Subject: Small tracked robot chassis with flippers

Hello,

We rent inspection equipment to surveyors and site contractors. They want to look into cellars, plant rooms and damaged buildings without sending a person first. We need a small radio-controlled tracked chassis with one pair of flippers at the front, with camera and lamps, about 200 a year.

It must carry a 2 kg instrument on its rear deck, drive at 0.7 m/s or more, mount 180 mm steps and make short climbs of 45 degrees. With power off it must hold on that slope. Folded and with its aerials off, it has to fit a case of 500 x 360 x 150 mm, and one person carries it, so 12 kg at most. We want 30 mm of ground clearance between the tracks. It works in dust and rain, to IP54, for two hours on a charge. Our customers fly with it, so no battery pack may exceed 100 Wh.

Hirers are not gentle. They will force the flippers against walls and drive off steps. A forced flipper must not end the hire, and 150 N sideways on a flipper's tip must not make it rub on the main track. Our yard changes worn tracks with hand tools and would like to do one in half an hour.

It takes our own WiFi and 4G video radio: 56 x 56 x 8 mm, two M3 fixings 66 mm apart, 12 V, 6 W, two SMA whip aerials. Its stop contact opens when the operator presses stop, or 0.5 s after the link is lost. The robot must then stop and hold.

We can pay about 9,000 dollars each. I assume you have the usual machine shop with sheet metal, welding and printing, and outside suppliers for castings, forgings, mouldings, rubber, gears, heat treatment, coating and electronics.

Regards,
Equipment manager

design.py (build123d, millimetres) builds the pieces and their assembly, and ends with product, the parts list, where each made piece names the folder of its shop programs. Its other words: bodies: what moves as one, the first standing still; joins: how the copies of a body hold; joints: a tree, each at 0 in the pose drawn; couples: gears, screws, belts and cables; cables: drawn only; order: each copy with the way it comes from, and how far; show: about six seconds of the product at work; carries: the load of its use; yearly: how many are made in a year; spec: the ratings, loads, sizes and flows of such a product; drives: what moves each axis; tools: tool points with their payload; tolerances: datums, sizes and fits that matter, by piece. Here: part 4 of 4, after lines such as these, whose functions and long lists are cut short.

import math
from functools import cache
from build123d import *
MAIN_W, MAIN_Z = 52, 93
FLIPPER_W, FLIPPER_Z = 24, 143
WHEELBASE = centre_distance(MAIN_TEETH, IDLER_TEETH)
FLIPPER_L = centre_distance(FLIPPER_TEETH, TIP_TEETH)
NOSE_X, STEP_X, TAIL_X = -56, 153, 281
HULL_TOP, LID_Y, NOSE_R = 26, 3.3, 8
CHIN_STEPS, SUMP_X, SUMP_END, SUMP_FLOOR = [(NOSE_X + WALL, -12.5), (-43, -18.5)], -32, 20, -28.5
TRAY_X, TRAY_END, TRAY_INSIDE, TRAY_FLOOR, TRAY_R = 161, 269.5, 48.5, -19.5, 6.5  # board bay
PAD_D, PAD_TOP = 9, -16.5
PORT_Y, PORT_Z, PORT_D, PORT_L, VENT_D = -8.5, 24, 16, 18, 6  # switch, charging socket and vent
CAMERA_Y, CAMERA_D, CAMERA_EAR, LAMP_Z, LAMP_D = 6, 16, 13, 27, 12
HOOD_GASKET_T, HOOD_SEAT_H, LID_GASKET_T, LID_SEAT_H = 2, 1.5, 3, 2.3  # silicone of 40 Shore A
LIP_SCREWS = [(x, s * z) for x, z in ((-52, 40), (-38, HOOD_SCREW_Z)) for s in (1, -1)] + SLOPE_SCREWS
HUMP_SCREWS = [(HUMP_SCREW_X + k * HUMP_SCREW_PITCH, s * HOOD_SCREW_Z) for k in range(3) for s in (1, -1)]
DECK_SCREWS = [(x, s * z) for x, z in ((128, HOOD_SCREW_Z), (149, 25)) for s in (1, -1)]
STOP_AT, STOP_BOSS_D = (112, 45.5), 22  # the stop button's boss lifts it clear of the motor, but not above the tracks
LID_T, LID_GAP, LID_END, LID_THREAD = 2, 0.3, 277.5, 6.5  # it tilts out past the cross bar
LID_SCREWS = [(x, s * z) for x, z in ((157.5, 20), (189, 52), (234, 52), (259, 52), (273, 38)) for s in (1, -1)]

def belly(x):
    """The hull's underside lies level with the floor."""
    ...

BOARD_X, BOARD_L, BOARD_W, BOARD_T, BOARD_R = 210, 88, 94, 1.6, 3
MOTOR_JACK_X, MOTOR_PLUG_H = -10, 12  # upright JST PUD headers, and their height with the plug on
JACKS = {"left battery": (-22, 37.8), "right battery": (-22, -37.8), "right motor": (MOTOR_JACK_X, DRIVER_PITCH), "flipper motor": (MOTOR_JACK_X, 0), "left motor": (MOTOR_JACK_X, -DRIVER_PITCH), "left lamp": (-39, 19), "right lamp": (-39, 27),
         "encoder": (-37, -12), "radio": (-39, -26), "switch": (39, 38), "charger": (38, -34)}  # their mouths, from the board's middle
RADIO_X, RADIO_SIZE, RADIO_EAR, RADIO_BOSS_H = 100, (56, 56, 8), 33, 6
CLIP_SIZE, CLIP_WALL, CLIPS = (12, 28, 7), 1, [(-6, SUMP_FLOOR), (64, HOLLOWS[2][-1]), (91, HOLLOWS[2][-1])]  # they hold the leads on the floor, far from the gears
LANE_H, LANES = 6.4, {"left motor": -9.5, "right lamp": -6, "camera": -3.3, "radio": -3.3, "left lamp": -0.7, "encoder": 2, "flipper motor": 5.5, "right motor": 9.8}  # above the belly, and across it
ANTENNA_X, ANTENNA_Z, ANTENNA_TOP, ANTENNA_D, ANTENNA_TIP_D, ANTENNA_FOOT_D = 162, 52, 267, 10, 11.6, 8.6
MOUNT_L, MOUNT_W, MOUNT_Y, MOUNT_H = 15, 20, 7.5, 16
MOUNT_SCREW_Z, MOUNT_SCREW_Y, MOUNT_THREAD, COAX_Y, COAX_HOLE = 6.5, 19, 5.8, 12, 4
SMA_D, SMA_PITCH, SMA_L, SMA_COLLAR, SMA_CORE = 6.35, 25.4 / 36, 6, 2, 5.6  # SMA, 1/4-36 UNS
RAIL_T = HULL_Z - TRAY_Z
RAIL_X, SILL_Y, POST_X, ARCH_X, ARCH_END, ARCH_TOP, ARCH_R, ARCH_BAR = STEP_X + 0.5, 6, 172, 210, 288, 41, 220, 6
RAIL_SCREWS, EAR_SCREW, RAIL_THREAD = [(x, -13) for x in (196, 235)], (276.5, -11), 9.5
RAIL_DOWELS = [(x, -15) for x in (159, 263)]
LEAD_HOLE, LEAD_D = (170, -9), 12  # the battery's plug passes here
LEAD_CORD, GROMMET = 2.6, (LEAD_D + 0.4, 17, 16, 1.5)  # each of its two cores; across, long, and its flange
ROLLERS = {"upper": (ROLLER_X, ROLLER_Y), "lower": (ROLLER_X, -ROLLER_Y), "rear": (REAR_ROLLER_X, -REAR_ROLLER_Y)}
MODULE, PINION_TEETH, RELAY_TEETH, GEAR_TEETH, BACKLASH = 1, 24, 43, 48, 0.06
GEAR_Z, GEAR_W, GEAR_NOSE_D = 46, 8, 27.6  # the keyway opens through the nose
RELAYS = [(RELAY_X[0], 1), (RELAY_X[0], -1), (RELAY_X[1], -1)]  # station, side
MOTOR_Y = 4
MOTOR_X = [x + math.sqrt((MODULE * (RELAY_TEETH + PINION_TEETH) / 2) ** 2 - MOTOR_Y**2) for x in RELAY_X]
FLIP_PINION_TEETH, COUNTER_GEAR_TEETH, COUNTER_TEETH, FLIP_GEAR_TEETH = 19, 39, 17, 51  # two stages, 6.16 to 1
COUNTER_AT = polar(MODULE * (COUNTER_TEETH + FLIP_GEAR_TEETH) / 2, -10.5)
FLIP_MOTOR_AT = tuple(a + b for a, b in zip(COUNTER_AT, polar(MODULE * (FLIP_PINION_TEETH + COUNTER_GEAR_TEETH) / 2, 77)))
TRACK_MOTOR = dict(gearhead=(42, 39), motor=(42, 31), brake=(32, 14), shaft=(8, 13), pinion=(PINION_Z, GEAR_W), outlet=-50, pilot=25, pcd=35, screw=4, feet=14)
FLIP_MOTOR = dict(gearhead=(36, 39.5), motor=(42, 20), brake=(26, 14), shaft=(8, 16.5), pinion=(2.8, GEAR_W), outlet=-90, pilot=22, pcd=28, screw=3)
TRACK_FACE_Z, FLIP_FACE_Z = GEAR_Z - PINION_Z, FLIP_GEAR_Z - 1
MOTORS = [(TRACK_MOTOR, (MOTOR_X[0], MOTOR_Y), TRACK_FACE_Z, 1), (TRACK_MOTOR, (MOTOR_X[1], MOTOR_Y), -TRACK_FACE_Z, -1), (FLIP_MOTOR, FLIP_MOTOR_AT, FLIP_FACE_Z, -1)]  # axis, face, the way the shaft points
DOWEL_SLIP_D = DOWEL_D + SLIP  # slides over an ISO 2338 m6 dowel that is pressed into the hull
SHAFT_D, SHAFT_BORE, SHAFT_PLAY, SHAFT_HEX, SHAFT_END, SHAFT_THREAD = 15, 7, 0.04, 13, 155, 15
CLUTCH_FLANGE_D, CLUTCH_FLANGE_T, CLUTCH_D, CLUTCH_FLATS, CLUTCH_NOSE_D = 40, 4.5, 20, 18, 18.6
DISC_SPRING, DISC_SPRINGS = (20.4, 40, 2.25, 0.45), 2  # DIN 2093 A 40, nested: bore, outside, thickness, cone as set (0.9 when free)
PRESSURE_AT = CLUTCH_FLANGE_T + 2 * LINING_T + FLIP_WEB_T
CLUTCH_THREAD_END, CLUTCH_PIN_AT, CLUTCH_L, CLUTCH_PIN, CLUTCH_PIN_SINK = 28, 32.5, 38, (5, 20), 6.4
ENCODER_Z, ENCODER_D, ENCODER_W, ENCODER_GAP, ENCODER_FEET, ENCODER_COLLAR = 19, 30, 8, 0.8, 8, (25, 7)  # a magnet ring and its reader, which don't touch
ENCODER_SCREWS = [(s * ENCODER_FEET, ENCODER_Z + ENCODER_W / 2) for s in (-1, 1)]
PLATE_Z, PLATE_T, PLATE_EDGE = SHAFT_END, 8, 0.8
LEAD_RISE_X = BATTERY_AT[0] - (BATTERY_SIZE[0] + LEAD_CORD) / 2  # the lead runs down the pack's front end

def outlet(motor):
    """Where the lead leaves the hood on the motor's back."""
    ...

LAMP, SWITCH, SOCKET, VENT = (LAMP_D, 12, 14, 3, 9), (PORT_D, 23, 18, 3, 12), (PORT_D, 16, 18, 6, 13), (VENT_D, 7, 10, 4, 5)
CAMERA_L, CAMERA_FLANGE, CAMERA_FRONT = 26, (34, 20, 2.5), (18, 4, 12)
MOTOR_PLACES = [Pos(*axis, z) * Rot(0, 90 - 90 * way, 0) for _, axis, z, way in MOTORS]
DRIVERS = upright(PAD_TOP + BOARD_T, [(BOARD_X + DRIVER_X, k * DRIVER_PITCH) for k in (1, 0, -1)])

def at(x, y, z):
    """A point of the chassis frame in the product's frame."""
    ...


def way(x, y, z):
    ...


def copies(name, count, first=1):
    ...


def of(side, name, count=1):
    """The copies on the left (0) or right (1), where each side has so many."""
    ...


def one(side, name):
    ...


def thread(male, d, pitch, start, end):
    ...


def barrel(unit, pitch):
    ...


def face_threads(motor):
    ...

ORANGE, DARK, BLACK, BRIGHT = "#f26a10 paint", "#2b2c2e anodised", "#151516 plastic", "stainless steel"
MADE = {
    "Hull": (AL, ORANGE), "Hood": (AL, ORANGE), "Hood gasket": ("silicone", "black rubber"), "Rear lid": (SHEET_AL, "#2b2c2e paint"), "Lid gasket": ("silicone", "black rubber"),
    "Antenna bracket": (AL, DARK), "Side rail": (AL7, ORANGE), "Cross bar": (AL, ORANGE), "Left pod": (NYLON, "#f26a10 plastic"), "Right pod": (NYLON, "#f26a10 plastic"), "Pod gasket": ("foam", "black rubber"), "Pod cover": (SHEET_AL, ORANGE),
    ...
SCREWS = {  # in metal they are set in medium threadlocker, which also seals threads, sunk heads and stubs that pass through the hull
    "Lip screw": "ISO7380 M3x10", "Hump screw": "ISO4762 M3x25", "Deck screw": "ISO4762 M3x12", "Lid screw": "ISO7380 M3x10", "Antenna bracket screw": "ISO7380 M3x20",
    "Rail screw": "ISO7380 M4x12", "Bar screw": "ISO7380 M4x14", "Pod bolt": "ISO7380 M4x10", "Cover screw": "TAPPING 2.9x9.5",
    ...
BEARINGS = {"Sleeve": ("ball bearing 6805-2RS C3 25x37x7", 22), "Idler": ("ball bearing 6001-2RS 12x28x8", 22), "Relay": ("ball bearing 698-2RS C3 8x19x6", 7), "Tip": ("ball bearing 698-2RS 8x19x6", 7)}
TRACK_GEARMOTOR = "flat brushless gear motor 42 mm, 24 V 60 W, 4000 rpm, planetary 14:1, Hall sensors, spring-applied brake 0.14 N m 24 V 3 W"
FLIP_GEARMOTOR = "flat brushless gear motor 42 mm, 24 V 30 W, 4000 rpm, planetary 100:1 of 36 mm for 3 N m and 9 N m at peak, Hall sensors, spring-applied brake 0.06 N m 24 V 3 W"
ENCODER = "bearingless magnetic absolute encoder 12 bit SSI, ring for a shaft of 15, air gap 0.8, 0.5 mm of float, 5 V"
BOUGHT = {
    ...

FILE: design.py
    "Track motor": {"bought": TRACK_GEARMOTOR, "material": "steel", "finish": "aluminium", "grams": 500, "threads": face_threads(TRACK_MOTOR)},
    "Track motor shaft": {"bought": TRACK_GEARMOTOR, "material": "steel", "finish": "steel", "grams": 9},
    "Flipper motor": {"bought": FLIP_GEARMOTOR, "material": "steel", "finish": "aluminium", "grams": 330, "threads": face_threads(FLIP_MOTOR)},
    "Flipper motor shaft": {"bought": FLIP_GEARMOTOR, "material": "steel", "finish": "steel", "grams": 10},
    "Encoder": {"bought": ENCODER, "material": "aluminium", "finish": BLACK, "grams": 25,
                "threads": [thread(False, 3, 0.5, (x, SUMP_FLOOR, z - ENCODER_Z), (x, SUMP_FLOOR + 9, z - ENCODER_Z)) for x, z in ENCODER_SCREWS]},
    "Encoder rotor": {"bought": ENCODER, "material": "aluminium", "finish": "aluminium", "grams": 10,
                      "threads": [thread(False, 3, 0.5, *[(0, d / 2, ENCODER_W + ENCODER_COLLAR[1] / 2) for d in (ENCODER_COLLAR[0], SHAFT_D)])]},
    "Battery": {"bought": "lithium-polymer battery 6S 22.2 V 3.3 Ah 20 A with protection board, thermistor and XT30 lead", "finish": "#1d3f8f plastic", "grams": 470},
    "Grommet": {"bought": "slit rubber cable bush 12 x 5 x 17", "material": "rubber EPDM", "finish": "black rubber"},
    "Cable clip": {"bought": "self-adhesive flat cable clip 25 x 5", "material": "PA6", "finish": "white plastic"},
    "Antenna sleeve": {"bought": "rubber cable bush 4 x 3 x 16", "material": "rubber EPDM", "finish": "black rubber"},
    "Plug": {"bought": "rubber blanking plug for a hole of 8.5", "material": "rubber EPDM", "finish": "black rubber"},
    "Radio": {"bought": "WiFi and 4G video radio module 12 V 6 W with fail-safe stop contact", "material": "aluminium", "finish": "aluminium", "grams": 45},
    "Camera": {"bought": "bullet camera 16 mm with sealed two-hole flange, 170 degrees, 12 V 1 W, IP67", "material": "aluminium", "finish": BLACK, "grams": 18},
    "Lamp": {"bought": "white LED lamp M12x1, 12 V 1 W, IP67", "material": "aluminium", "finish": "aluminium", "grams": 6, "threads": barrel(LAMP, 1)},
    "Main switch": {"bought": "latching push switch M16x1, 36 V 2 A, IP67", "material": "stainless steel", "finish": BLACK, "grams": 14, "threads": barrel(SWITCH, 1)},
    "Stop button": {"bought": "red latching push switch M16x1, opens when pressed, 36 V 2 A, IP67", "material": "stainless steel", "finish": "red plastic", "grams": 14, "threads": barrel(SWITCH, 1)},
    "Charging socket": {"bought": "charging socket M16x1, 2 poles, 30 V 5 A, with cap, IP67", "material": "brass", "finish": BLACK, "grams": 14, "threads": barrel(SOCKET, 1)},
    "Vent": {"bought": "membrane vent M6x0.75, IP67", "material": "PA6", "finish": BLACK, "grams": 1, "threads": barrel(VENT, 0.75)},
    "Motor driver": {"bought": "brushless motor driver chip L6235PD, 52 V 2.8 A, PowerSO36", "finish": BLACK, "grams": 1.9},
    "Heat sink": {"bought": "finned heat sink 14 x 14 x 10, self-adhesive", "material": "aluminium", "finish": "aluminium"},
    "Heat pad": {"bought": "thermal gap pad 3.5 mm, 3 W/mK", "material": "silicone", "finish": "#8fa3b8 plastic", "grams": 9},
    "Antenna socket": {"bought": "SMA bulkhead jack 1/4-36 on 1.8 mm coaxial lead", "material": "brass", "finish": "brass", "grams": 3,
                       "threads": [thread(True, SMA_D, SMA_PITCH, (0, 0, 0), (0, 0, -SMA_L)), thread(True, SMA_D, SMA_PITCH, (0, 0, SMA_COLLAR), (0, 0, SMA_COLLAR + SMA_L))]},
    "Antenna": {"bought": "whip antenna 0.7 to 2.7 GHz with SMA plug", "material": "TPU", "finish": BLACK, "grams": 24, "threads": [thread(False, SMA_D, SMA_PITCH, (0, 0, 0), (0, 0, SMA_L + 0.6))]}}
PIECES = {**{name: {"folder": name.lower().replace(" ", "_"), "material": material, "finish": finish} for name, (material, finish) in MADE.items()},
          **{name: {"bought": size, "finish": "zinc steel"} for name, size in SCREWS.items()},
          **{f"{name} bearing {ring}": {"bought": size, "material": "bearing steel", "finish": "steel", "grams": grams * share} for name, (size, grams) in BEARINGS.items() for ring, share in (("inner", 0.3), ("outer", 0.7))},
          **BOUGHT}
PIECES["Clutch hub"]["threads"] = [thread(True, CLUTCH_D, 1, (0, 0, CLUTCH_THREAD_END), (0, 0, PRESSURE_AT + 1))]

HAND = ("left", "right")
ACROSS = [-1, 0, 0]  # turning about it rolls the robot forward
TOP, BOTTOM, FRONT, REAR = way(0, 1, 0), way(0, -1, 0), way(-1, 0, 0), way(1, 0, 0)
OUT, IN = [way(0, 0, s) for s in (1, -1)], [way(0, 0, s) for s in (-1, 1)]  # by side
RELAY_SIDES = [int(s < 0) for _, s in RELAYS]
ROLLER_NAMES = [f"{hand} {which} roller" for hand in HAND for which in ROLLERS]
RELAY_NAMES = ["left relay", "right relay", "right second relay"]


def on_each_side(**counts):
    """For each side, the copies of these pieces; _ in a name stands for a space."""
    return [[c for name, count in counts.items() for c in of(side, name.replace("_", " "), count)] for side in (0, 1)]


DRIVES = on_each_side(Drive_sleeve=1, Sleeve_bearing_inner=2, Bush=2, Gear_key=1, Hub_key=1, Sleeve_circlip=2, Sleeve_gear=1, Wheel_hub=1, Sprocket=1, Root_wheel=1, Sprocket_screw=3, Root_wheel_screw=3)
WHEEL_BUSHES = [{wheel: of(side + 2 * k, "Wheel bush", 3) for k, wheel in enumerate(("Sprocket", "Root wheel"))} for side in (0, 1)]
ARMS = on_each_side(Thrust_washer=1, Flipper_hub=1, Flipper_plate=1, Plate_screw=6, Track_guide=2, Guide_screw=8, Tip_holder=1, Holder_washer=2, Holder_screw=2, Jack_post=1,
                    Tip_jack_screw=1, Tip_axle=1, Tip_washer=1, Tip_axle_screw=1, Tip_bearing_inner=2, Flipper_track=1, Flipper_cord=1, Shaft_end_screw=1, Pivot_cap=1)
BODIES = {
    "frame": ["Hull-1"],
    "flippers": ["Flipper shaft-1", "Clutch hub-1", *copies("Friction disc", 2), "Flipper gear-1", "Pressure plate-1", *copies("Disc spring", DISC_SPRINGS), *copies("Clutch nut", 2), "Clutch pin-1",
                 "Encoder rotor-1", "Encoder set screw-1", *ARMS[0], *ARMS[1]],
    "flipper motor": ["Flipper motor shaft-1", "Flipper pinion-1"], "countershaft": ["Countershaft-1", "Counter gear-1"],
    **{f"{hand} drive": sum(WHEEL_BUSHES[side].values(), DRIVES[side]) + of(side, "Shaft O-ring") for side, hand in enumerate(HAND)},
    **{f"{hand} motor": of(side, "Track motor shaft") + of(side, "Track pinion") for side, hand in enumerate(HAND)},
    **{f"{hand} idler": of(side, "Idler wheel") + of(side, "Idler bearing outer", 2) for side, hand in enumerate(HAND)},
    **{f"{hand} tip wheel": of(side, "Tip wheel") + of(side, "Tip hub") + of(side, "Tip circlip") + of(side, "Tip bearing outer", 2) for side, hand in enumerate(HAND)},
    **{name: [one(k, "Relay gear"), one(k, "Relay bearing outer")] for k, name in enumerate(RELAY_NAMES)},
    **{name: [one(k, "Roller")] for k, name in enumerate(ROLLER_NAMES)}}


def hinge(name, point, on="frame", moves=None):
    return {"name": name, "type": "hinge", "on": on, "moves": moves or name, "at": at(*point), "axis": ACROSS}


JOINTS = [hinge("flippers", (0, 0, 0)), hinge("countershaft", (*COUNTER_AT, FLIP_FACE_Z)), hinge("flipper motor", (*FLIP_MOTOR_AT, FLIP_FACE_Z))]
for side, (hand, s) in enumerate(zip(HAND, (1, -1))):
    JOINTS += [hinge(f"{hand} track", (0, 0, s * MAIN_Z), moves=f"{hand} drive"), hinge(f"{hand} motor", (MOTOR_X[side], MOTOR_Y, s * TRACK_FACE_Z)),
               hinge(f"{hand} idler", (WHEELBASE, 0, s * MAIN_Z)), hinge(f"{hand} tip wheel", (FLIPPER_L, 0, s * FLIPPER_Z), "flippers")]
JOINTS += [hinge(name, (x, 0, s * (GEAR_Z + GEAR_W / 2))) for name, (x, s) in zip(RELAY_NAMES, RELAYS)]
JOINTS += [hinge(f"{hand} {which} roller", (*axis, s * MAIN_Z)) for hand, s in zip(HAND, (1, -1)) for which, axis in ROLLERS.items()]


def geared(follows, drive, teeth, driver_teeth, between):
    return {"follows": follows, "drive": drive, "ratio": -driver_teeth / teeth, "between": between}


COUPLES = [geared("countershaft", "flippers", COUNTER_TEETH, FLIP_GEAR_TEETH, ["Countershaft-1", "Flipper gear-1"]),
           geared("flipper motor", "countershaft", FLIP_PINION_TEETH, COUNTER_GEAR_TEETH, ["Flipper pinion-1", "Counter gear-1"]),
           geared("left relay", "left track", RELAY_TEETH, GEAR_TEETH, ["Relay gear-1", "Sleeve gear-1"]),
           geared("left motor", "left relay", PINION_TEETH, RELAY_TEETH, ["Track pinion-1", "Relay gear-1"]),
           geared("right relay", "right track", RELAY_TEETH, GEAR_TEETH, ["Relay gear-2", "Sleeve gear-2"]),
           geared("right second relay", "right relay", RELAY_TEETH, RELAY_TEETH, ["Relay gear-3", "Relay gear-2"]),
           geared("right motor", "right second relay", PINION_TEETH, RELAY_TEETH, ["Track pinion-2", "Relay gear-3"])]
for side, hand in enumerate(HAND):
    COUPLES += [{"follows": f"{hand} idler", "drive": f"{hand} track", "between": [one(side, "Idler wheel"), one(side, "Sprocket")], "belt": one(side, "Main track")},
                {"follows": f"{hand} tip wheel", "drive": f"{hand} track", "between": [one(side, "Tip wheel"), one(side, "Root wheel")], "belt": one(side, "Flipper track")}]
    COUPLES += [{"follows": f"{hand} {which} roller", "drive": f"{hand} track", "between": [roller, one(side, "Sprocket")], "belt": one(side, "Main track")} for which, roller in zip(ROLLERS, of(side, "Roller", len(ROLLERS)))]

JOINS = [["Clutch pin-1", "Clutch hub-1", "press"], ["Clutch pin-1", "Flipper shaft-1", "press"], ["Heat pad-1", "Hull-1", "glue"]]
JOINS += [[clip, "Hull-1", "glue"] for clip in copies("Cable clip", len(CLIPS))]
JOINS += [[c, "Flipper bracket-1", "press"] for c in ("Gear bush-1", *copies("Cheek dowel", 2))] + [[c, "Gear cheek-1", "press"] for c in copies("Gear bush", 2, 2)]
JOINS += [join for k in range(len(DRIVERS)) for join in ([one(k, "Motor driver"), "Control board-1", "solder"], [one(k, "Heat sink"), one(k, "Motor driver"), "glue"])]
JOINS += [[name, "Hull-1", "press"] for name in copies("Rail dowel", 4) + copies("Bracket dowel", 6) + copies("Antenna sleeve", 2)]
for side in (0, 1):
    JOINS += [[c, one(side, host), "press"] for name, count, host in (
        ("Sleeve bearing inner", 2, "Drive sleeve"), ("Sleeve bearing outer", 2, "Bearing carrier"), ("Shaft seal", 1, "Bearing carrier"), ("Bush", 2, "Drive sleeve"),
        ("Idler bearing outer", 2, "Idler wheel"), ("Tip bearing outer", 2, "Tip hub"), ("Tip wheel", 1, "Tip hub"), ("Jack post", 1, "Flipper plate")) for c in of(side, name, count)]
    JOINS += [[one(side, "Pivot cap"), one(side, "Flipper plate"), "snap"], [one(side, "Track pinion"), one(side, "Track motor shaft"), "glue"]]
    JOINS += [[one(side, f"{kind} track"), one(side, f"{kind} cord"), "overmould"] for kind in ("Main", "Flipper")]
    JOINS += [[bush, one(side, wheel), "press"] for wheel, bushes in WHEEL_BUSHES[side].items() for bush in bushes]
    JOINS += [[clip, pin, "snap"] for clip, pin in zip(of(side, "Roller circlip", 3), of(side, "Roller pin", 2) + of(side, "Rear roller pin"))]
    JOINS += [[one(side, "Battery bed"), f"{HAND[side].title()} pod-1", "glue"], [one(side, "Battery collar"), one(side, "Battery bed"), "glue"]]
    JOINS += [[plug, f"{HAND[side].title()} pod-1", "press"] for plug in of(side, "Plug", len(RAIL_SCREWS))]
    JOINS += [[clip, one(side, "Drive sleeve"), "snap"] for clip in of(side, "Sleeve circlip", 2)] + [[one(side, "Tip circlip"), one(side, "Tip hub"), "snap"]]
JOINS += [["Flipper pinion-1", "Flipper motor shaft-1", "glue"], ["Counter gear-1", "Countershaft-1", "glue"]]
for k in range(len(RELAYS)):  # the bearing is set in retaining compound as well as pressed
    JOINS += [[one(k, "Relay bearing outer"), one(k, "Relay gear"), "press"], [one(k, "Stub circlip"), one(k, "Gear stub"), "snap"]]


def step(names, direction=None, travel=None):
    names = [names] if isinstance(names, str) else names
    return {"put": names, "from": direction, "travel": travel} if direction else {"put": names}


def moved(names, *moves):
    """Several straight moves in the chassis frame, from its place outward."""
    return {"put": names, "path": [way(*move) for move in moves]}


def group(name, *steps):
    return {"group": name, "steps": list(steps)}


def bearing(name, k):
    return [one(k, f"{name} bearing inner"), one(k, f"{name} bearing outer")]


def carrier_steps(side):
    out, inward, (inner_bush, outer_bush), name = OUT[side], IN[side], of(side, "Bush", 2), f"{HAND[side]} carrier"
    return [group(name, step(of(side, "Bearing carrier")), step(bearing("Sleeve", 2 * side + 1), out, 20), step(of(side, "Drive sleeve"), out, 70), step(bearing("Sleeve", 2 * side), inward, 25),
                  step(of(side, "Shaft seal"), out, 40), step(inner_bush, inward, 20), step(outer_bush, out, 25), step(of(side, "Carrier O-ring"), inward, 25)),
            step(f"@{name}", out, 30), step(of(side, "Carrier screw", 6), out, 15), step(of(side, "Gear key"), REAR, 10),
            moved(of(side, "Sleeve gear"), (0, 0, (2 * side - 1) * 16), (0, 70, 0)), moved(of(side, "Sleeve circlip", 2)[:1], (0, 0, (2 * side - 1) * 6), (0, 60, 0))]


def relay_steps(k):
    side, name = RELAY_SIDES[k], RELAY_NAMES[k]
    return [group(name, step(of(k, "Relay gear")), step(bearing("Relay", k), IN[side], 12), step(of(k, "Gear stub"), OUT[side], 15), step(of(k, "Stub circlip"), IN[side], 6)),
            moved([f"@{name}"], (0, 0, (2 * side - 1) * 20), (0, 60, 0)), step(of(k, "Stub washer"), OUT[side], 5), step(of(k, "Stub screw"), OUT[side], 12)]


def motor_steps(side, kind, k):
    return [step([one(k, f"{kind} motor"), one(k, f"{kind} motor shaft")]), step(of(k, f"{kind} bracket"), OUT[side], 40), step(of(k, f"{kind} motor screw", 4), OUT[side], 15), step(of(k, f"{kind} pinion"), OUT[side], 15)]


def flipper_gearbox():
    out = OUT[1]
    return [group("cheek", step("Gear cheek-1"), step(copies("Gear bush", 2, 2), IN[1], 10)),
            group("flipper gearmotor", *motor_steps(1, "Flipper", 0), step(["Gear bush-1", *copies("Cheek dowel", 2)], out, 35), step("Countershaft-1", out, 35), step("Counter gear-1", out, 15),
                  step("@cheek", out, 10), step(copies("Cheek screw", 2), out, 15))]


def mount_steps(side):
    name = f"{HAND[side]} antenna mount"
    return [group(name, step(of(side, "Antenna bracket")), step(of(side, "Antenna socket"), TOP, 10), step(of(side, "Antenna O-ring"), FRONT, 5)),
            step(of(side, "Antenna sleeve"), REAR, 14), step(f"@{name}", REAR, 12), step(of(side, "Antenna bracket screw", 2), REAR, 25)]


def roller_steps(side, first, count):
    return [step(copies(name, count, side * len(ROLLERS) + first), OUT[side], 55) for name in ("Roller", "Roller washer", "Roller circlip")]


def side_steps(side):
    """Rail, pod, idler and rear roller are put together on the bench, where a straight driver reaches their inboard screws."""
    out, inward, hand = OUT[side], IN[side], HAND[side]
    return [group(f"{hand} idler wheel", step(of(side, "Idler wheel")), step(bearing("Idler", 2 * side), inward, 20), step(of(side, "Long spacer"), out, 45), step(bearing("Idler", 2 * side + 1), out, 20)),
            group(f"{hand} pod", step(of(side, "Side rail")), step(of(side, "Idler slide"), out, 10), step(of(side, "Slide clamp"), inward, 10), step(of(side, "Clamp screw", 2), inward, 20),
                  step(f"{hand.title()} pod-1", out, 10), step(of(side, "Pod screw", 5), inward, 18),
                  step(of(side, "Rear roller pin"), out, 60), step(one(4 + side, "Roller screw"), inward, 20), *roller_steps(side, 3, 1),
                  step(of(side, "Idler axle"), inward, 65), step(of(side, "Short spacer"), out, 55), step(f"@{hand} idler wheel", out, 55),
                  step(of(side, "Idler cap"), out, 10), step(of(side, "Idler cap screw"), out, 20), step(of(side, "Idler jack screw"), REAR, 40)),
            step(of(side, "Rail dowel", 2), out, 12), step(f"@{hand} pod", out, 20), step(of(side, "Sealing washer", 2), out, 60), step(of(side, "Rail screw", 3) + of(side, "Pod bolt", 2), out, 70),
            # the battery's plug is led into the board bay before the slit grommet goes round its lead
            step(of(side, "Grommet") + of(side, "Plug", len(RAIL_SCREWS)), out, 65), step(of(side, "Battery bed"), out, 55), step(of(side, "Battery collar"), out, 40), step(of(side, "Battery"), out, 50),
            step(of(side, "Pod gasket"), out, 10), step(of(side, "Pod cover"), out, 10), step(of(side, "Cover screw", 6), out, 15)]


def track_steps(side, kind):
    """With the small wheel slid forward, the endless track is hung in the large wheel's groove and lifted over the small one, then jacked tight."""
    name = f"{HAND[side]} {kind.lower()} track"
    return [group(name, step(of(side, f"{kind} cord")), {"put": of(side, f"{kind} track"), "in_place": "poured"}),  # the rubber is moulded round its cord
            {"put": [f"@{name}"], "in_place": "wound"}]


def running_gear_steps(side):
    out, inward, hand, bushes = OUT[side], IN[side], HAND[side], WHEEL_BUSHES[side]
    return [group(f"{hand} rollers", step(of(side, "Roller plate")), step(of(side, "Roller pin", 2), out, 10), step(of(side, "Roller screw", 2), inward, 20), *roller_steps(side, 1, 2)),
            step(f"@{hand} rollers", out, 70), step(of(side, "Roller plate screw", 2), out, 70),
            group(f"{hand} wheels", step(of(side, "Wheel hub")), step(of(side, "Sprocket"), inward, 15), step(bushes["Sprocket"], inward, 55), step(of(side, "Sprocket screw", 3), inward, 60),
                  step(of(side, "Root wheel"), out, 10), step(bushes["Root wheel"], out, 25), step(of(side, "Root wheel screw", 3), out, 35)),
            step(of(side, "Hub key"), REAR, 10), step(f"@{hand} wheels", out, 90), step(of(side, "Sleeve circlip", 2)[1], out, 25), *track_steps(side, "Main")]


def flipper_steps(side):
    out, inward, hand = OUT[side], IN[side], HAND[side]
    return [group(f"{hand} tip wheel", step(of(side, "Tip hub")), step(of(side, "Tip wheel"), inward, 28), step(of(side, "Tip circlip"), inward, 8), step(bearing("Tip", 2 * side), inward, 15),
                  step(bearing("Tip", 2 * side + 1), out, 20), step(of(side, "Tip axle"), out, 25)),
            group(f"{hand} flipper", step(of(side, "Flipper plate")), step(of(side, "Flipper hub"), inward, 10), step(of(side, "Plate screw", 6), inward, 25), step(of(side, "Jack post"), inward, 20),
                  step(of(side, "Tip jack screw"), FRONT, 30), step(of(side, "Tip holder"), inward, 20), step(of(side, "Holder washer", 2), inward, 10), step(of(side, "Holder screw", 2), inward, 20),
                  step(of(side, "Track guide", 2), inward, 15), step(of(side, "Guide screw", 8), inward, 30), step(f"@{hand} tip wheel", inward, 25),
                  step(of(side, "Tip washer"), inward, 10), step(of(side, "Tip axle screw"), inward, 32)),
            step(of(side, "Shaft O-ring"), out, 25), step(of(side, "Thrust washer"), out, 20), step(f"@{hand} flipper", out, 40), *track_steps(side, "Flipper"),
            step(of(side, "Shaft end screw"), out, 25), step(of(side, "Pivot cap"), out, 10)]


UNDER_BRACKETS = (MOUNT_L + 3, 0, 0), (0, 50, 0)  # the lid slides out from under the antenna brackets
ORDER = [step("Hull-1"), *carrier_steps(0), *carrier_steps(1), *relay_steps(0), *relay_steps(1), *relay_steps(2),
         step(["Camera-1", *copies("Lamp", 2)], FRONT, 30), step(copies("Camera screw", 2), FRONT, 10), step(copies("Cable clip", len(CLIPS)), TOP, 60),
         group("clutch", step("Clutch hub-1"), step("Friction disc-1", OUT[0], 40), step("Flipper gear-1", OUT[0], 45), step("Friction disc-2", OUT[0], 35), step("Pressure plate-1", OUT[0], 35),
               *[step(name, OUT[0], 30) for name in copies("Disc spring", DISC_SPRINGS) + copies("Clutch nut", 2)]),
         step(["Encoder-1", "Encoder rotor-1"], TOP, 60), step(copies("Encoder screw", 2), BOTTOM, 15), step("@clutch", TOP, 70),
         step("Flipper shaft-1", OUT[0], 305), step("Clutch pin-1", TOP, 45), step("Encoder set screw-1", TOP, 25),  # the hub's flats and the shaft's hexagon bring the pin's holes in line
         *flipper_gearbox(), moved(["@flipper gearmotor"], (6.5, 0, 0), (0, 60, 0)),
         group("left gearmotor", *motor_steps(0, "Track", 0)), moved(["@left gearmotor"], (6, 0, 0), (0, 70, 0)),
         group("right gearmotor", *motor_steps(1, "Track", 1)), moved(["@right gearmotor"], (0, 0, 9.5), (0, 60, 0)),
         step(copies("Bracket dowel", 6), BOTTOM, 15),  # pressed until the punch stops on the belly
         step(copies("Track bracket screw", 4) + copies("Flipper bracket screw", 2), BOTTOM, 20),
         step(["Main switch-1", "Charging socket-1", "Vent-1"], REAR, 30), step("Heat pad-1", TOP, 30),
         group("board", step("Control board-1"), step(copies("Motor driver", 3), TOP, 10), step(copies("Heat sink", 3), TOP, 10)), step("@board", TOP, 30), step(copies("Board screw", 4), TOP, 25),
         *mount_steps(0), *mount_steps(1),
         group("hood", step("Hood-1"), step("Radio-1", BOTTOM, 20), step(copies("Radio screw", 2), BOTTOM, 15), step("Stop button-1", TOP, 30)), step("Hood gasket-1", TOP, 25), step("@hood", TOP, 25),
         step(copies("Lip screw", len(LIP_SCREWS)) + copies("Hump screw", len(HUMP_SCREWS)) + copies("Deck screw", len(DECK_SCREWS)), TOP, 30), *side_steps(0), *side_steps(1),
         moved(["Lid gasket-1"], (0, LID_GASKET_T, 0), *UNDER_BRACKETS), moved(["Rear lid-1"], (0, 1.5, 0), *UNDER_BRACKETS), step(copies("Lid screw", len(LID_SCREWS)), TOP, 15),  # once the batteries are plugged in
         step("Cross bar-1", TOP, 40), step("Bar screw-1", OUT[0], 70), step("Bar screw-2", OUT[1], 70),
         *running_gear_steps(0), *running_gear_steps(1), *flipper_steps(0), *flipper_steps(1), step(copies("Antenna", 2), TOP, 12)]


def cable(d, *corners, finish="black rubber"):
    """A lead that lies in the frame: straight between its corners, which are bent round."""
    corners, radius = [Vector(*c) for c in corners], 3.3 * d
    legs = [(b - a).normalized() for a, b in zip(corners, corners[1:])]
    stations = [(corners[0], legs[0])]
    for corner, before, after in zip(corners[1:], legs, legs[1:]):
        half = math.radians(before.get_angle(after)) / 2
        middle = corner + (after - before).normalized() * radius * (1 / math.cos(half) - 1)
        stations += [(corner - before * radius * math.tan(half), before), (middle, (before + after).normalized()), (corner + after * radius * math.tan(half), after)]
    return {"d": d, "finish": finish, "through": [["frame", at(*point), way(*heading)] for point, heading in stations + [(corners[-1], legs[-1])]]}


def jack(name, dx=0, dz=0, high=2.5):
    """A point before the mouth of a socket on the board."""
    return BOARD_X + JACKS[name][0] + dx, PAD_TOP + BOARD_T + high, JACKS[name][1] + dz


def battery_lead(hand, s, rise, finish):
    """One core, from the pack through the grommet to its plug."""
    (x, y), plug = (LEAD_HOLE[0], LEAD_HOLE[1] + rise), jack(f"{hand} battery", high=3 + rise)
    return cable(LEAD_CORD, (LEAD_RISE_X, y, s * MAIN_Z), (LEAD_RISE_X, y, s * 71), (x, y, s * 71), (x, y, plug[2]), plug, finish=finish)


def motor_outlet(k):
    return tuple((MOTOR_PLACES[k] * Pos(outlet(MOTORS[k][0]))).position)


def lane(name, x):
    """A point of a lead's way along the floor, through the clips."""
    return x, belly(x) + LANE_H, LANES[name]


def to_board(name, x=TRAY_X):
    """From the last clip up through the bulkhead's window."""
    return lane(name, 138), (x, -9.5, LANES[name])


def to_motor_plug(name):
    """Under the lamps' and the radio's leads, and up on to the plug."""
    return *to_board(name), jack(name, -22, high=7), jack(name, -12, high=MOTOR_PLUG_H + 3), jack(name, high=MOTOR_PLUG_H)


RADIO_FRONT, RADIO_BACK, RADIO_Y, LAMP_BACK, OVER_BOARD = RADIO_X - RADIO_SIZE[0] / 2, RADIO_X + RADIO_SIZE[0] / 2, 30, NOSE_X + LAMP[1], 13
# Every lead is bought or made up with its keyed plug, which passes the bulkhead's window where it has to; all but the camera's, the stop button's and the antennas' plug into the board from above, with the lid off.
CABLES = [  # all
    *[battery_lead(hand, s, *core) for hand, s in zip(HAND, (1, -1)) for core in ((LEAD_CORD / 2, "red plastic"), (-LEAD_CORD / 2, "black plastic"))],
    *[cable(4, motor_outlet(k), lane(name, motor_outlet(k)[0]), *to_motor_plug(name)) for k, name in enumerate(("left motor", "right motor"))],
    cable(4, (*motor_outlet(2)[:2], 35), (FLIP_MOTOR_AT[0], -23.5, 35), lane("flipper motor", 44), *to_motor_plug("flipper motor")),
    cable(2.5, (ENCODER_FEET + 4, -24, ENCODER_SCREWS[0][1]), (24, -24, ENCODER_SCREWS[0][1]), lane("encoder", 30), *to_board("encoder"), jack("encoder", dz=13), jack("encoder"), finish="grey plastic"),
    cable(2.5, (118, 28, RADIO_SIZE[1] / 2), (118, 28, 37), (141, 28, 37), (141, -14, 37), (141, -13, LANES["radio"]), to_board("radio")[1], jack("radio", dz=22, high=OVER_BOARD), jack("radio", high=OVER_BOARD), jack("radio"), finish="grey plastic"),
    *[cable(2, (LAMP_BACK, CAMERA_Y, s * LAMP_Z), (LAMP_BACK + 7, CAMERA_Y, s * LAMP_Z), (LAMP_BACK + 7, -12, LANES[name]), lane(name, -28), *to_board(name),
            (*jack(name, high=OVER_BOARD + 1 - s)[:2], LANES[name]), jack(name, high=OVER_BOARD + 1 - s), jack(name)) for name, s in (("left lamp", 1), ("right lamp", -1))],
    cable(2.5, (NOSE_X + CAMERA_L, CAMERA_Y, 0), (-21.5, CAMERA_Y, 0), lane("camera", -21.5), lane("camera", 50), (50, -4, LANES["camera"]), (65.8, RADIO_Y, LANES["camera"]), (RADIO_FRONT, RADIO_Y, LANES["camera"]), finish="grey plastic"),
    *[cable(1.8, (RADIO_BACK, 32, s * 18), (137, 32, s * 18), (137, 32, s * ANTENNA_Z), (137, COAX_Y, s * ANTENNA_Z), (ANTENNA_X, COAX_Y - 0.9, s * ANTENNA_Z), (ANTENNA_X, MOUNT_Y + MOUNT_H - SMA_L, s * ANTENNA_Z)) for s in (1, -1)],
    cable(1.6, (STOP_AT[0], 21.9, STOP_AT[1]), (STOP_AT[0], 21.9, 36), (STOP_AT[0], 27.6, 30.4), (STOP_AT[0], 27.6, RADIO_SIZE[1] / 2), finish="red plastic"),
    cable(2, (TAIL_X - SWITCH[1], PORT_Y, PORT_Z), (*jack("switch", high=5)[:2], PORT_Z), jack("switch")),
    cable(2, (TAIL_X - SOCKET[1], PORT_Y, 4 - PORT_Z), (*jack("charger", high=5)[:2], 4 - PORT_Z), jack("charger"), finish="red plastic")]

# The rail is measured from its face, the front dowel's hole and the rear dowel's slot. Its faces stay as rolled, and the grommet's hole as cut.
SLOT_FLANKS = [[RAIL_DOWELS[1][0], RAIL_DOWELS[1][1] + s * DOWEL_SLIP_D / 2, RAIL_T / 2] for s in (1, -1)]
TOLERANCES = {"Side rail": {"datums": [[POST_X, 0, 0], [*RAIL_DOWELS[0], RAIL_T / 2], SLOT_FLANKS[0]],
                            "features": [{"at": SLOT_FLANKS[1], "place": 0.02}, {"at": [POST_X, 0, RAIL_T], "place": 0.27}, {"at": [*LEAD_HOLE, RAIL_T / 2], "size": "H13"}]}}

PAYLOAD, SLIP_TORQUE, SIDE_KNOCK = 2, 27, 150

product = {
    "name": "Small tracked robot chassis with flippers",
    "yearly": 200,
    "pieces": PIECES,
    "bodies": BODIES,
    "joins": JOINS,
    "joints": JOINTS,
    "couples": COUPLES,
    # At 22.2 V and the drivers' 2.8 A. A short climb of 45 degrees with the payload asks 2.8 N m of each track, and lifting the nose 14 N m of the flippers.
    # A track's brake holds 3.9 N m. The flippers' gearhead gives 2.6 N m rated and 4.1 at peak, and takes 4.6 when the clutch slips.
    "drives": [*[{"joint": f"{hand} track", "by": [one(side, "Track motor"), one(side, "Track motor shaft")], "rated": 2.6, "peak": 4, "speed": 780, "brake": True} for side, hand in enumerate(HAND)],
               {"joint": "flippers", "by": ["Flipper motor-1", "Flipper motor shaft-1"], "rated": 15, "peak": 24, "speed": 35, "brake": True}],
    "tools": [{"on": "Rear lid-1", "at": at(230, LID_Y + LID_T, 0), "payload_kg": PAYLOAD}],
    "carries": [{"on": ["Rear lid-1"], "newtons": 10 * PAYLOAD}],
    # Rails: 22.2 V from the two batteries, each fused at 10 A, through the main switch's transistor; the motor rail, 14 A at most, through the stop transistor;
    # 12 V, 1.5 A and 5 V, 0.15 A from the board's converters. The charging socket feeds both batteries, 3 A.
    # Stop: the radio's fail-safe contact lies in the stop transistor's drive, in series with the stop button and the controller's output, and opens on the operator's stop or 0.5 s after the link is lost.
    # The coils of all three brakes hang on a rail that the rolling motors can't feed. Its transistor shares the stop transistor's drive, so they close at a stop, at the main switch and on a flat battery.
    # Each motor: a driver, 2.8 A and 5.6 A peak, and a brake output (one for both tracks), by a 13-core lead with the Hall sensors; each phase has two cores and two pins of 3 A.
    # Encoder: 5 V and SSI, 6 cores. Radio: 12 V, serial and the stop contact, 6 cores; it feeds the camera and both antennas. Lamps: 12 V from the lamp output, a lead each. Main switch: 2 cores. Stop button: 2 cores, looped into the stop core of the radio's lead at the radio.
    "cables": CABLES,
    "order": ORDER,
    "tolerances": TOLERANCES,
    "show": [{"move": {"left track": 360, "right track": 360}, "seconds": 1.5}, {"move": {"flippers": 170}, "seconds": 2},
             {"move": {"left track": 720, "right track": 0}, "seconds": 1.5}, {"move": {"flippers": 0}, "seconds": 2}],
    "spec": {"size": [331, 450, 328], "grams": 9000, "volts": 22.2, "ip": 54, "run_hours": 2,
             "loads": [{"joint": "flippers", "newton_metres": SLIP_TORQUE}, {"on": "Tip holder-1", "newtons": SIDE_KNOCK, "way": IN[0], "at": at(FLIPPER_L, 0, PLATE_Z + PLATE_T)}]},
}
